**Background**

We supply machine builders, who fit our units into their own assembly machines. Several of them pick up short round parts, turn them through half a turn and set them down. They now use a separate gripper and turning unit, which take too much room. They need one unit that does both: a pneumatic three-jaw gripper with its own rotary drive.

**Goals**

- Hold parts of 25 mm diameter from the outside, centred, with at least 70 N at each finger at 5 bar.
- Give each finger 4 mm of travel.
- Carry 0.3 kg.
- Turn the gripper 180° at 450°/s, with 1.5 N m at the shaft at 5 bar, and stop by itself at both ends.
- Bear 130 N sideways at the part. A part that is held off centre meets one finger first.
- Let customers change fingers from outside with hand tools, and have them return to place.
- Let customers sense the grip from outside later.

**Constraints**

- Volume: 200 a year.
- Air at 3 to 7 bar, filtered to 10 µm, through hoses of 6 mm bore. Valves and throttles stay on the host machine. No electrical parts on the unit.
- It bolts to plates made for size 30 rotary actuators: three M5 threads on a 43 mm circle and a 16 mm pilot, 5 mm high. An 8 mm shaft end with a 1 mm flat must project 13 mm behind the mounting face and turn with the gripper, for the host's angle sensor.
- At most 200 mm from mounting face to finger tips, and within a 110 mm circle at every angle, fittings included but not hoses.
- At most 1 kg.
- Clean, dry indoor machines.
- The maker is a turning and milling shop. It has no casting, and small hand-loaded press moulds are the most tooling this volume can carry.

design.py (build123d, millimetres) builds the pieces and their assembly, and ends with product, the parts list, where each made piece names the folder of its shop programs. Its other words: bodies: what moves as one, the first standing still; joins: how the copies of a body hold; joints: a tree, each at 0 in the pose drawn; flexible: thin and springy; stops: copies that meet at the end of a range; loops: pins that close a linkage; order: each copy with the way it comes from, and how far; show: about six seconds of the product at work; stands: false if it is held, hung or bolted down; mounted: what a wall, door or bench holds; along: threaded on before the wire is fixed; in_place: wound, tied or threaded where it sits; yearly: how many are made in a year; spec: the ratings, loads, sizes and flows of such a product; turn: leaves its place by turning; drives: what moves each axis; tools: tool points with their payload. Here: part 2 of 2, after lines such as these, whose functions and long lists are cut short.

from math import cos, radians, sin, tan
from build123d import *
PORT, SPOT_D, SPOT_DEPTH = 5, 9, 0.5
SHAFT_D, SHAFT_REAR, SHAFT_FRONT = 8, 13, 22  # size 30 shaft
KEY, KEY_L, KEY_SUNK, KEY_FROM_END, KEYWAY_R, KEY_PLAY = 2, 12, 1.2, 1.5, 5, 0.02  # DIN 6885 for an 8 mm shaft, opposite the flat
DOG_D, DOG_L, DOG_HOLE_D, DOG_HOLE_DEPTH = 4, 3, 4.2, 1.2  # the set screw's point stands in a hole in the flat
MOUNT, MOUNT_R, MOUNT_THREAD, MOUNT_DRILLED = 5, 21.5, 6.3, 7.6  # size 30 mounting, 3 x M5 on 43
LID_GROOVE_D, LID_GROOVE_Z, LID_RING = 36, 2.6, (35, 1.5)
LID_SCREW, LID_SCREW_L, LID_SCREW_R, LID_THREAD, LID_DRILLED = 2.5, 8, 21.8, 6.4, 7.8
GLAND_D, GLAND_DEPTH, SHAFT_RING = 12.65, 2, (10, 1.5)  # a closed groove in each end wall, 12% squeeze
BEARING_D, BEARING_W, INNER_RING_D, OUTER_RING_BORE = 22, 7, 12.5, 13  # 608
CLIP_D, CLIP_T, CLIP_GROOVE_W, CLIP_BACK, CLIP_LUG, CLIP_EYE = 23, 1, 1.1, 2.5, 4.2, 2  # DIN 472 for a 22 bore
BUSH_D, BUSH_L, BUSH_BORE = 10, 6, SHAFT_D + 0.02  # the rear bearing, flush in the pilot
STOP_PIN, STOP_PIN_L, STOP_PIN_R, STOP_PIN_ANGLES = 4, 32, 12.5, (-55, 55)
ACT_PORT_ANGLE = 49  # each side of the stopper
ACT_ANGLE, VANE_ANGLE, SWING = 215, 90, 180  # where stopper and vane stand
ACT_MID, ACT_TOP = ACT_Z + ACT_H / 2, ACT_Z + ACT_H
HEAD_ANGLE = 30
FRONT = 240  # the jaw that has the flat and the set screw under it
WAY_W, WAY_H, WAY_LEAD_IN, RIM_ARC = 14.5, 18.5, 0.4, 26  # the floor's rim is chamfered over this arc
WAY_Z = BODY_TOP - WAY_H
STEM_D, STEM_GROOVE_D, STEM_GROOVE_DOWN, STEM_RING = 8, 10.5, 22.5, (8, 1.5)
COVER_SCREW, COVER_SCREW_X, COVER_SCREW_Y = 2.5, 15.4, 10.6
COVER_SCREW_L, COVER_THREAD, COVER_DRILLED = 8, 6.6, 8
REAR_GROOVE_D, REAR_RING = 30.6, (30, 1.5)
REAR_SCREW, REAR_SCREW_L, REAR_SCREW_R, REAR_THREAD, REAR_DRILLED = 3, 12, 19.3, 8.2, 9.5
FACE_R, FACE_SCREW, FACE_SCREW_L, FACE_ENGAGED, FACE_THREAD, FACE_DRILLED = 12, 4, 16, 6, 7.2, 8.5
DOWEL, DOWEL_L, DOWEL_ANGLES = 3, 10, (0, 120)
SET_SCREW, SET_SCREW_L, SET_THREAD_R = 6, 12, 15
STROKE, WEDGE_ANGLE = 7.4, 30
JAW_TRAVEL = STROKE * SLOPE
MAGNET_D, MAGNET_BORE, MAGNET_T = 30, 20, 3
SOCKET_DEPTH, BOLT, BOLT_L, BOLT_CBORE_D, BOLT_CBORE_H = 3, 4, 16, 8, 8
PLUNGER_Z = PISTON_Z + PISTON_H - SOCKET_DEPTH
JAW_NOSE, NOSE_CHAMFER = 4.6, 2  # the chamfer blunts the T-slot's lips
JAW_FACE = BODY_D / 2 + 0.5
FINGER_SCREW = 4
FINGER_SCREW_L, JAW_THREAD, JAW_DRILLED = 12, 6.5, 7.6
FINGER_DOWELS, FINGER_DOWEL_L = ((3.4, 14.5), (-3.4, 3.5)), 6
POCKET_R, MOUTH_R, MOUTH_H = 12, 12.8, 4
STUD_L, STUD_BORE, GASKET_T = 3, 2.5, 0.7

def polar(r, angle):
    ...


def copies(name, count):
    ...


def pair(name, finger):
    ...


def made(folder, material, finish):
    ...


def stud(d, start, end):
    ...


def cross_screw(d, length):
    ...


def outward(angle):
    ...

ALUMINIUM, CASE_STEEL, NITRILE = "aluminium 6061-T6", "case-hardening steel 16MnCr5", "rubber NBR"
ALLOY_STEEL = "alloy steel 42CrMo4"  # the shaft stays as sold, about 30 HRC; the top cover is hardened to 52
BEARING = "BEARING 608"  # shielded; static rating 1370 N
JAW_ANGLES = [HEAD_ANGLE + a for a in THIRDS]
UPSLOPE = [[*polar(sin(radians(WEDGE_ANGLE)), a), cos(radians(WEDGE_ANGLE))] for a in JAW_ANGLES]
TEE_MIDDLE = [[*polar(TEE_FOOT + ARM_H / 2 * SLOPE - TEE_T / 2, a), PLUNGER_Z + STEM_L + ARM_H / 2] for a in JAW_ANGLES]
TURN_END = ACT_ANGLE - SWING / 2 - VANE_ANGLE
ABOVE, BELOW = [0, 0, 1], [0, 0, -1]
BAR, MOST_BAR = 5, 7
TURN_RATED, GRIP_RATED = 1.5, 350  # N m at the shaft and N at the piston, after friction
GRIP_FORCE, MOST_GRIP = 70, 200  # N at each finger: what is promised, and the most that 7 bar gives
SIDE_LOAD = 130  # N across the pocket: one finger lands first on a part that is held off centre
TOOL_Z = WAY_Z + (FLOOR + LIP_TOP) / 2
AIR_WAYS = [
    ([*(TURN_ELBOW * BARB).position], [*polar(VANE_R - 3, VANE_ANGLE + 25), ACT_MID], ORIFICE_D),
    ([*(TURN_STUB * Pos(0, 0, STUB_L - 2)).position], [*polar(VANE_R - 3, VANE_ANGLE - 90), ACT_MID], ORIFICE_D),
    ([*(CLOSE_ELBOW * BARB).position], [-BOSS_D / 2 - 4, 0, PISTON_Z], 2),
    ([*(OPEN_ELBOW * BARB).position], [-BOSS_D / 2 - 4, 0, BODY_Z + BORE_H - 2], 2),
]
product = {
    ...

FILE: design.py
    "pieces": {
        "Vane housing": made("vane_housing", ALUMINIUM, "#45434a anodised"),
        "Housing lid": made("housing_lid", ALUMINIUM, "#45434a anodised"),
        "Vane shaft": made("vane_shaft", ALLOY_STEEL, "nickel"),
        "Vane seal": made("vane_seal", NITRILE, "black rubber"),
        "Stopper": made("stopper", "acetal (POM)", "white plastic"),
        "Stopper seal": made("stopper_seal", NITRILE, "black rubber"),
        "Collar": made("collar", ALUMINIUM, "aluminium"),
        "Rear cover": made("rear_cover", ALUMINIUM, "#1d1b20 anodised"),
        "Gripper body": made("gripper_body", ALUMINIUM, "#1d1b20 anodised"),
        "Top cover": made("top_cover", ALLOY_STEEL, "blackened steel"),
        "Piston": made("piston", ALUMINIUM, "aluminium"),
        "Plunger": made("plunger", CASE_STEEL, "chrome"),
        "Master jaw": made("master_jaw", CASE_STEEL, "blackened steel"),
        "Finger": made("finger", ALUMINIUM, "aluminium"),
        "Bearing outer ring": {"bought": BEARING, "material": "steel", "finish": "steel", "grams": 8},
        "Bearing inner ring": {"bought": BEARING, "material": "steel", "finish": "steel", "grams": 4},
        "Circlip": {"bought": f"circlip DIN 472 {BEARING_D}x{CLIP_T}", "material": "spring steel", "finish": "blackened steel", "grams": 1, "flexible": True},
        "Bush": {"bought": f"oil-filled sintered bronze bush {SHAFT_D}x{BUSH_D}x{BUSH_L}, ISO 2795, F7/s7", "material": "sintered bronze", "finish": "bronze", "grams": 1.1},
        "Key": {"bought": f"parallel key DIN 6885 A {KEY}x{KEY}x{KEY_L}", "material": "steel", "finish": "steel", "grams": 0.4},
        "Lid O-ring": {"bought": "ORING {}x{}".format(*LID_RING)},
        "Shaft O-ring": {"bought": "ORING {}x{}".format(*SHAFT_RING)},
        "Rear O-ring": {"bought": "ORING {}x{}".format(*REAR_RING)},
        "Stem O-ring": {"bought": "ORING {}x{}".format(*STEM_RING)},
        "Piston seal": {"bought": "X-ring seal AS568-121 NBR 70", "material": NITRILE, "finish": "black rubber", "grams": 0.6},
        "Sealing washer": {"bought": "bonded sealing washer M4, steel with NBR lip", "material": "steel", "finish": "zinc steel", "grams": 0.2},
        "Magnet": {"bought": f"ring magnet {MAGNET_D}x{MAGNET_BORE}x{MAGNET_T} bonded NdFeB", "material": "steel", "finish": "dark grey paint", "grams": 7},  # NdFeB in resin, not steel
        "Elbow": {"bought": "barbed swivel elbow M5 with gasket, for hose of 6 mm bore, nickel-plated brass, 10 bar", "material": "brass", "finish": "nickel", "grams": 9,
                  "threads": stud(PORT, 0, -STUD_L)},
        "Connector": {"bought": "straight barbed hose connector M5 with gasket, for hose of 6 mm bore, black-nickel brass, 10 bar", "material": "brass", "finish": "blackened steel", "grams": 3, "threads": stud(PORT, 0, -STUD_L)},
        "Cover screw": cross_screw(COVER_SCREW, COVER_SCREW_L),
        "Finger screw": {"bought": f"ISO10642 M{FINGER_SCREW}x{FINGER_SCREW_L}", "finish": "stainless steel"},
        "Lid screw": {"bought": f"ISO4762 M{LID_SCREW}x{LID_SCREW_L}"},
        "Rear screw": {"bought": f"ISO4762 M{REAR_SCREW}x{REAR_SCREW_L}"},
        "Collar screw": {"bought": f"ISO4762 M{FACE_SCREW}x{FACE_SCREW_L}"},
        "Piston bolt": {"bought": f"ISO4762 M{BOLT}x{BOLT_L}"},
        "Set screw": {"bought": f"ISO 4028 dog-point socket set screw M{SET_SCREW}x{SET_SCREW_L}, 45H", "material": "steel", "finish": "blackened steel", "grams": 1.6,
                      "threads": stud(SET_SCREW, 0, DOG_L - SET_SCREW_L)},
        "Stopper pin": {"bought": f"ISO2338 {STOP_PIN}x{STOP_PIN_L}"},
        "Dowel": {"bought": f"ISO2338 {DOWEL}x{DOWEL_L}"},
        "Finger dowel": {"bought": f"ISO2338 {DOWEL}x{FINGER_DOWEL_L}"},
    },
    "bodies": {
        "actuator": ["Vane housing-1"],
        "head": ["Vane shaft-1", "Vane seal-1", "Bearing inner ring-1", "Key-1", "Collar-1", "Set screw-1", *copies("Collar screw", 3), *copies("Dowel", 2), "Rear cover-1", "Rear O-ring-1",
                 *copies("Rear screw", 3), "Gripper body-1", "Stem O-ring-1", "Elbow-2", "Elbow-3", "Top cover-1", *copies("Cover screw", 6)],
        "piston": ["Piston-1", "Piston seal-1", "Magnet-1", "Sealing washer-1", "Piston bolt-1", "Plunger-1"],
        **{f"jaw {k}": [f"Master jaw-{k}", f"Finger-{k}", *pair("Finger screw", k), *pair("Finger dowel", k)] for k in (1, 2, 3)},
    },
    "joins": [
        ["Bearing inner ring-1", "Vane shaft-1", "press"], ["Bush-1", "Vane housing-1", "press"], ["Circlip-1", "Housing lid-1", "snap"],
        *[[pin, f"Finger-{k}", "press"] for k in (1, 2, 3) for pin in pair("Finger dowel", k)],
        *[[pin, "Vane housing-1", "press"] for pin in copies("Stopper pin", 2)],
        *[[pin, "Rear cover-1", "press"] for pin in copies("Dowel", 2)],
        ["Vane seal-1", "Vane shaft-1", "overmould"], ["Magnet-1", "Piston-1", "glue"],
    ],
    "joints": [
        {"name": "turn", "type": "hinge", "on": "actuator", "moves": "head", "at": [0, 0, ACT_MID], "axis": ABOVE, "range": [TURN_END - SWING, TURN_END]},
        {"name": "grip", "type": "slide", "on": "head", "moves": "piston", "at": [0, 0, PLUNGER_Z], "axis": BELOW, "range": [0, STROKE]},
        # The T-slot's play takes 0.23 off each jaw's 4.27 when the piston turns back, which leaves 4.04; the joints leave it out
        *[{"name": f"finger {k}", "type": "slide", "on": "head", "moves": f"jaw {k}", "at": [*polar((JAW_NOSE + JAW_FACE) / 2, a), WAY_Z + WAY_H / 2], "axis": outward(a), "range": [0, JAW_TRAVEL]}
          for k, a in enumerate(JAW_ANGLES, 1)],
    ],
    "loops": [{"type": "slot", "between": [f"jaw {k + 1}", "piston"], "at": TEE_MIDDLE[k], "axis": outward(a + 90), "along": UPSLOPE[k]} for k, a in enumerate(JAW_ANGLES)],
    "stops": [
        *[{"joint": "turn", "at": end, "between": ["Vane seal-1", "Stopper-1"]} for end in (TURN_END - SWING, TURN_END)],
        {"joint": "grip", "at": 0, "between": ["Piston-1", "Gripper body-1"]},
        {"joint": "grip", "at": STROKE, "between": ["Piston-1", "Rear cover-1"]},
    ],
    "drives": [
        {"joint": "turn", "by": ["Vane housing-1", "Vane shaft-1"], "rated": TURN_RATED, "peak": TURN_RATED * MOST_BAR / BAR, "speed": 450},
        {"joint": "grip", "by": ["Gripper body-1", "Piston-1"], "rated": GRIP_RATED, "peak": GRIP_RATED * MOST_BAR / BAR, "speed": 230},
    ],
    "tools": [{"on": "Gripper body-1", "at": [0, 0, TOOL_Z], "payload_kg": 0.3}],
    # Seals, ways and wedge are greased; every screw gets removable threadlocker; piston bolt 2 N m, set screw 4 N m; lid screws 0.3 N m, in turn, to an even gap under the flange
    "order": [
        {"put": ["Vane housing-1"]},
        {"put": ["Bush-1"], "from": BELOW, "travel": 10},  # pressed in on an 8 m5 sizing pin: the bush's bore is sized last, to 8 H7
        {"put": copies("Stopper pin", 2), "from": ABOVE, "travel": 40},
        {"put": ["Shaft O-ring-1"], "from": ABOVE, "travel": 36},
        {"group": "rotor", "steps": [
            {"put": ["Vane shaft-1"]},
            {"put": ["Vane seal-1"], "in_place": "poured"}]},  # cured onto the shaft in its mould
        {"put": ["@rotor"], "from": ABOVE, "travel": 55},
        {"group": "divider", "steps": [{"put": ["Stopper-1"]}, {"put": ["Stopper seal-1"], "in_place": "opened"}]},  # a closed frame, stretched over
        {"put": ["@divider"], "from": ABOVE, "travel": 60},
        {"group": "lid", "steps": [
            {"put": ["Housing lid-1"]},
            {"put": ["Shaft O-ring-2"], "from": BELOW, "travel": 5},
            {"put": ["Lid O-ring-1"], "from": BELOW, "travel": 5}]},
        {"put": ["@lid"], "from": ABOVE, "travel": 35},
        {"put": copies("Lid screw", 3), "from": ABOVE, "travel": 15},
        {"put": ["Bearing outer ring-1", "Bearing inner ring-1"], "from": ABOVE, "travel": 26},  # pressed by its inner ring, with the rear shaft end on the anvil
        {"put": ["Circlip-1"], "from": ABOVE, "travel": 20},
        {"put": ["Key-1"], "from": outward(VANE_ANGLE), "travel": 5},
        {"group": "gripper", "steps": [
            {"put": ["Gripper body-1"]},
            {"put": ["Stem O-ring-1"], "from": ABOVE, "travel": 26},
            {"group": "wedge", "steps": [{"put": ["Plunger-1"]}, *[{"put": [f"Master jaw-{k + 1}"], "from": UPSLOPE[k], "travel": 25} for k in range(3)]]},
            {"put": ["@wedge"], "from": ABOVE, "travel": 45},
            {"put": ["Top cover-1"], "from": ABOVE, "travel": 10},
            {"put": copies("Cover screw", 6), "from": ABOVE, "travel": 12},
            {"group": "piston", "steps": [
                {"put": ["Piston-1"]},
                {"put": ["Piston seal-1"], "from": BELOW, "travel": 12},
                {"put": ["Magnet-1"], "from": ABOVE, "travel": 12}]},
            {"put": ["@piston"], "from": BELOW, "travel": 35},
            {"group": "bolt", "steps": [{"put": ["Piston bolt-1"]}, {"put": ["Sealing washer-1"], "from": ABOVE, "travel": 20}]},
            {"put": ["@bolt"], "from": BELOW, "travel": 40},
            {"group": "rear", "steps": [
                {"put": ["Rear cover-1"]},
                {"put": ["Rear O-ring-1"], "from": ABOVE, "travel": 6},
                {"put": copies("Dowel", 2), "from": BELOW, "travel": 10}]},
            {"put": ["@rear"], "from": BELOW, "travel": 10},
            {"put": copies("Rear screw", 3), "from": BELOW, "travel": 18},
            {"put": ["Collar-1"], "from": BELOW, "travel": 12},
            {"put": copies("Collar screw", 3), "from": BELOW, "travel": 38}]},
        {"put": ["@gripper"], "from": ABOVE, "travel": 25},
        {"put": ["Set screw-1"], "from": outward(HEAD_ANGLE + FRONT), "travel": 30},
        {"put": ["Elbow-1"], "from": outward(ACT_ANGLE - ACT_PORT_ANGLE), "travel": 10},
        {"put": ["Connector-1"], "from": outward(ACT_ANGLE + ACT_PORT_ANGLE), "travel": 10},
        {"put": ["Elbow-3"], "from": outward(HEAD_ANGLE), "travel": 10},
        {"put": ["Elbow-2"], "from": outward(HEAD_ANGLE), "travel": 10},
        *[step for k, a in enumerate(JAW_ANGLES, 1) for step in (
            {"group": f"finger {k}", "steps": [{"put": [f"Finger-{k}"]}, {"put": pair("Finger dowel", k), "from": outward(a + 180), "travel": 5}]},
            {"put": [f"@finger {k}"], "from": outward(a), "travel": 25},
            {"put": pair("Finger screw", k), "from": outward(a), "travel": 15})],
    ],
    "show": [
        {"move": {"grip": STROKE, "turn": TURN_END}, "seconds": 0.9},
        {"move": {"grip": 0}, "seconds": 0.7},
        {"move": {"turn": TURN_END - SWING}, "seconds": 1.6},
        {"move": {"grip": STROKE}, "seconds": 0.7},
        {"move": {"turn": 0}, "seconds": 1.4},
        {"move": {"grip": 0}, "seconds": 0.7},
    ],
    "stands": False,
    "mounted": ["Vane housing-1"],
    "spec": {
        "grams": 750,
        "work": [{"drive": "grip", "by": "fluid", "out": "finger 1", "travel": 4, "newtons": GRIP_FORCE, "rated": GRIP_RATED}],
        "loads": [
            {"in": "Gripper body-1", "bar": MOST_BAR}, {"in": "Vane housing-1", "bar": MOST_BAR}, {"joint": "turn", "newton_metres": TURN_RATED * MOST_BAR / BAR},
            *[{"on": f"Finger-{k}", "newtons": MOST_GRIP, "way": outward(a), "at": [*polar(POCKET_R, a), TOOL_Z]} for k, a in enumerate(JAW_ANGLES, 1)],
            {"on": "Gripper body-1", "newtons": SIDE_LOAD, "way": outward(HEAD_ANGLE + FRONT), "at": [0, 0, TOOL_Z]}],
        "flows": [{"of": "air", "bar": BAR, "in": mouth, "out": room, "bore": bore} for mouth, room, bore in AIR_WAYS],
        "mates": [["Vane housing-1", f"PCD {2 * MOUNT_R:g}"], ["Vane housing-1", f"M{MOUNT}"]],
    },
}
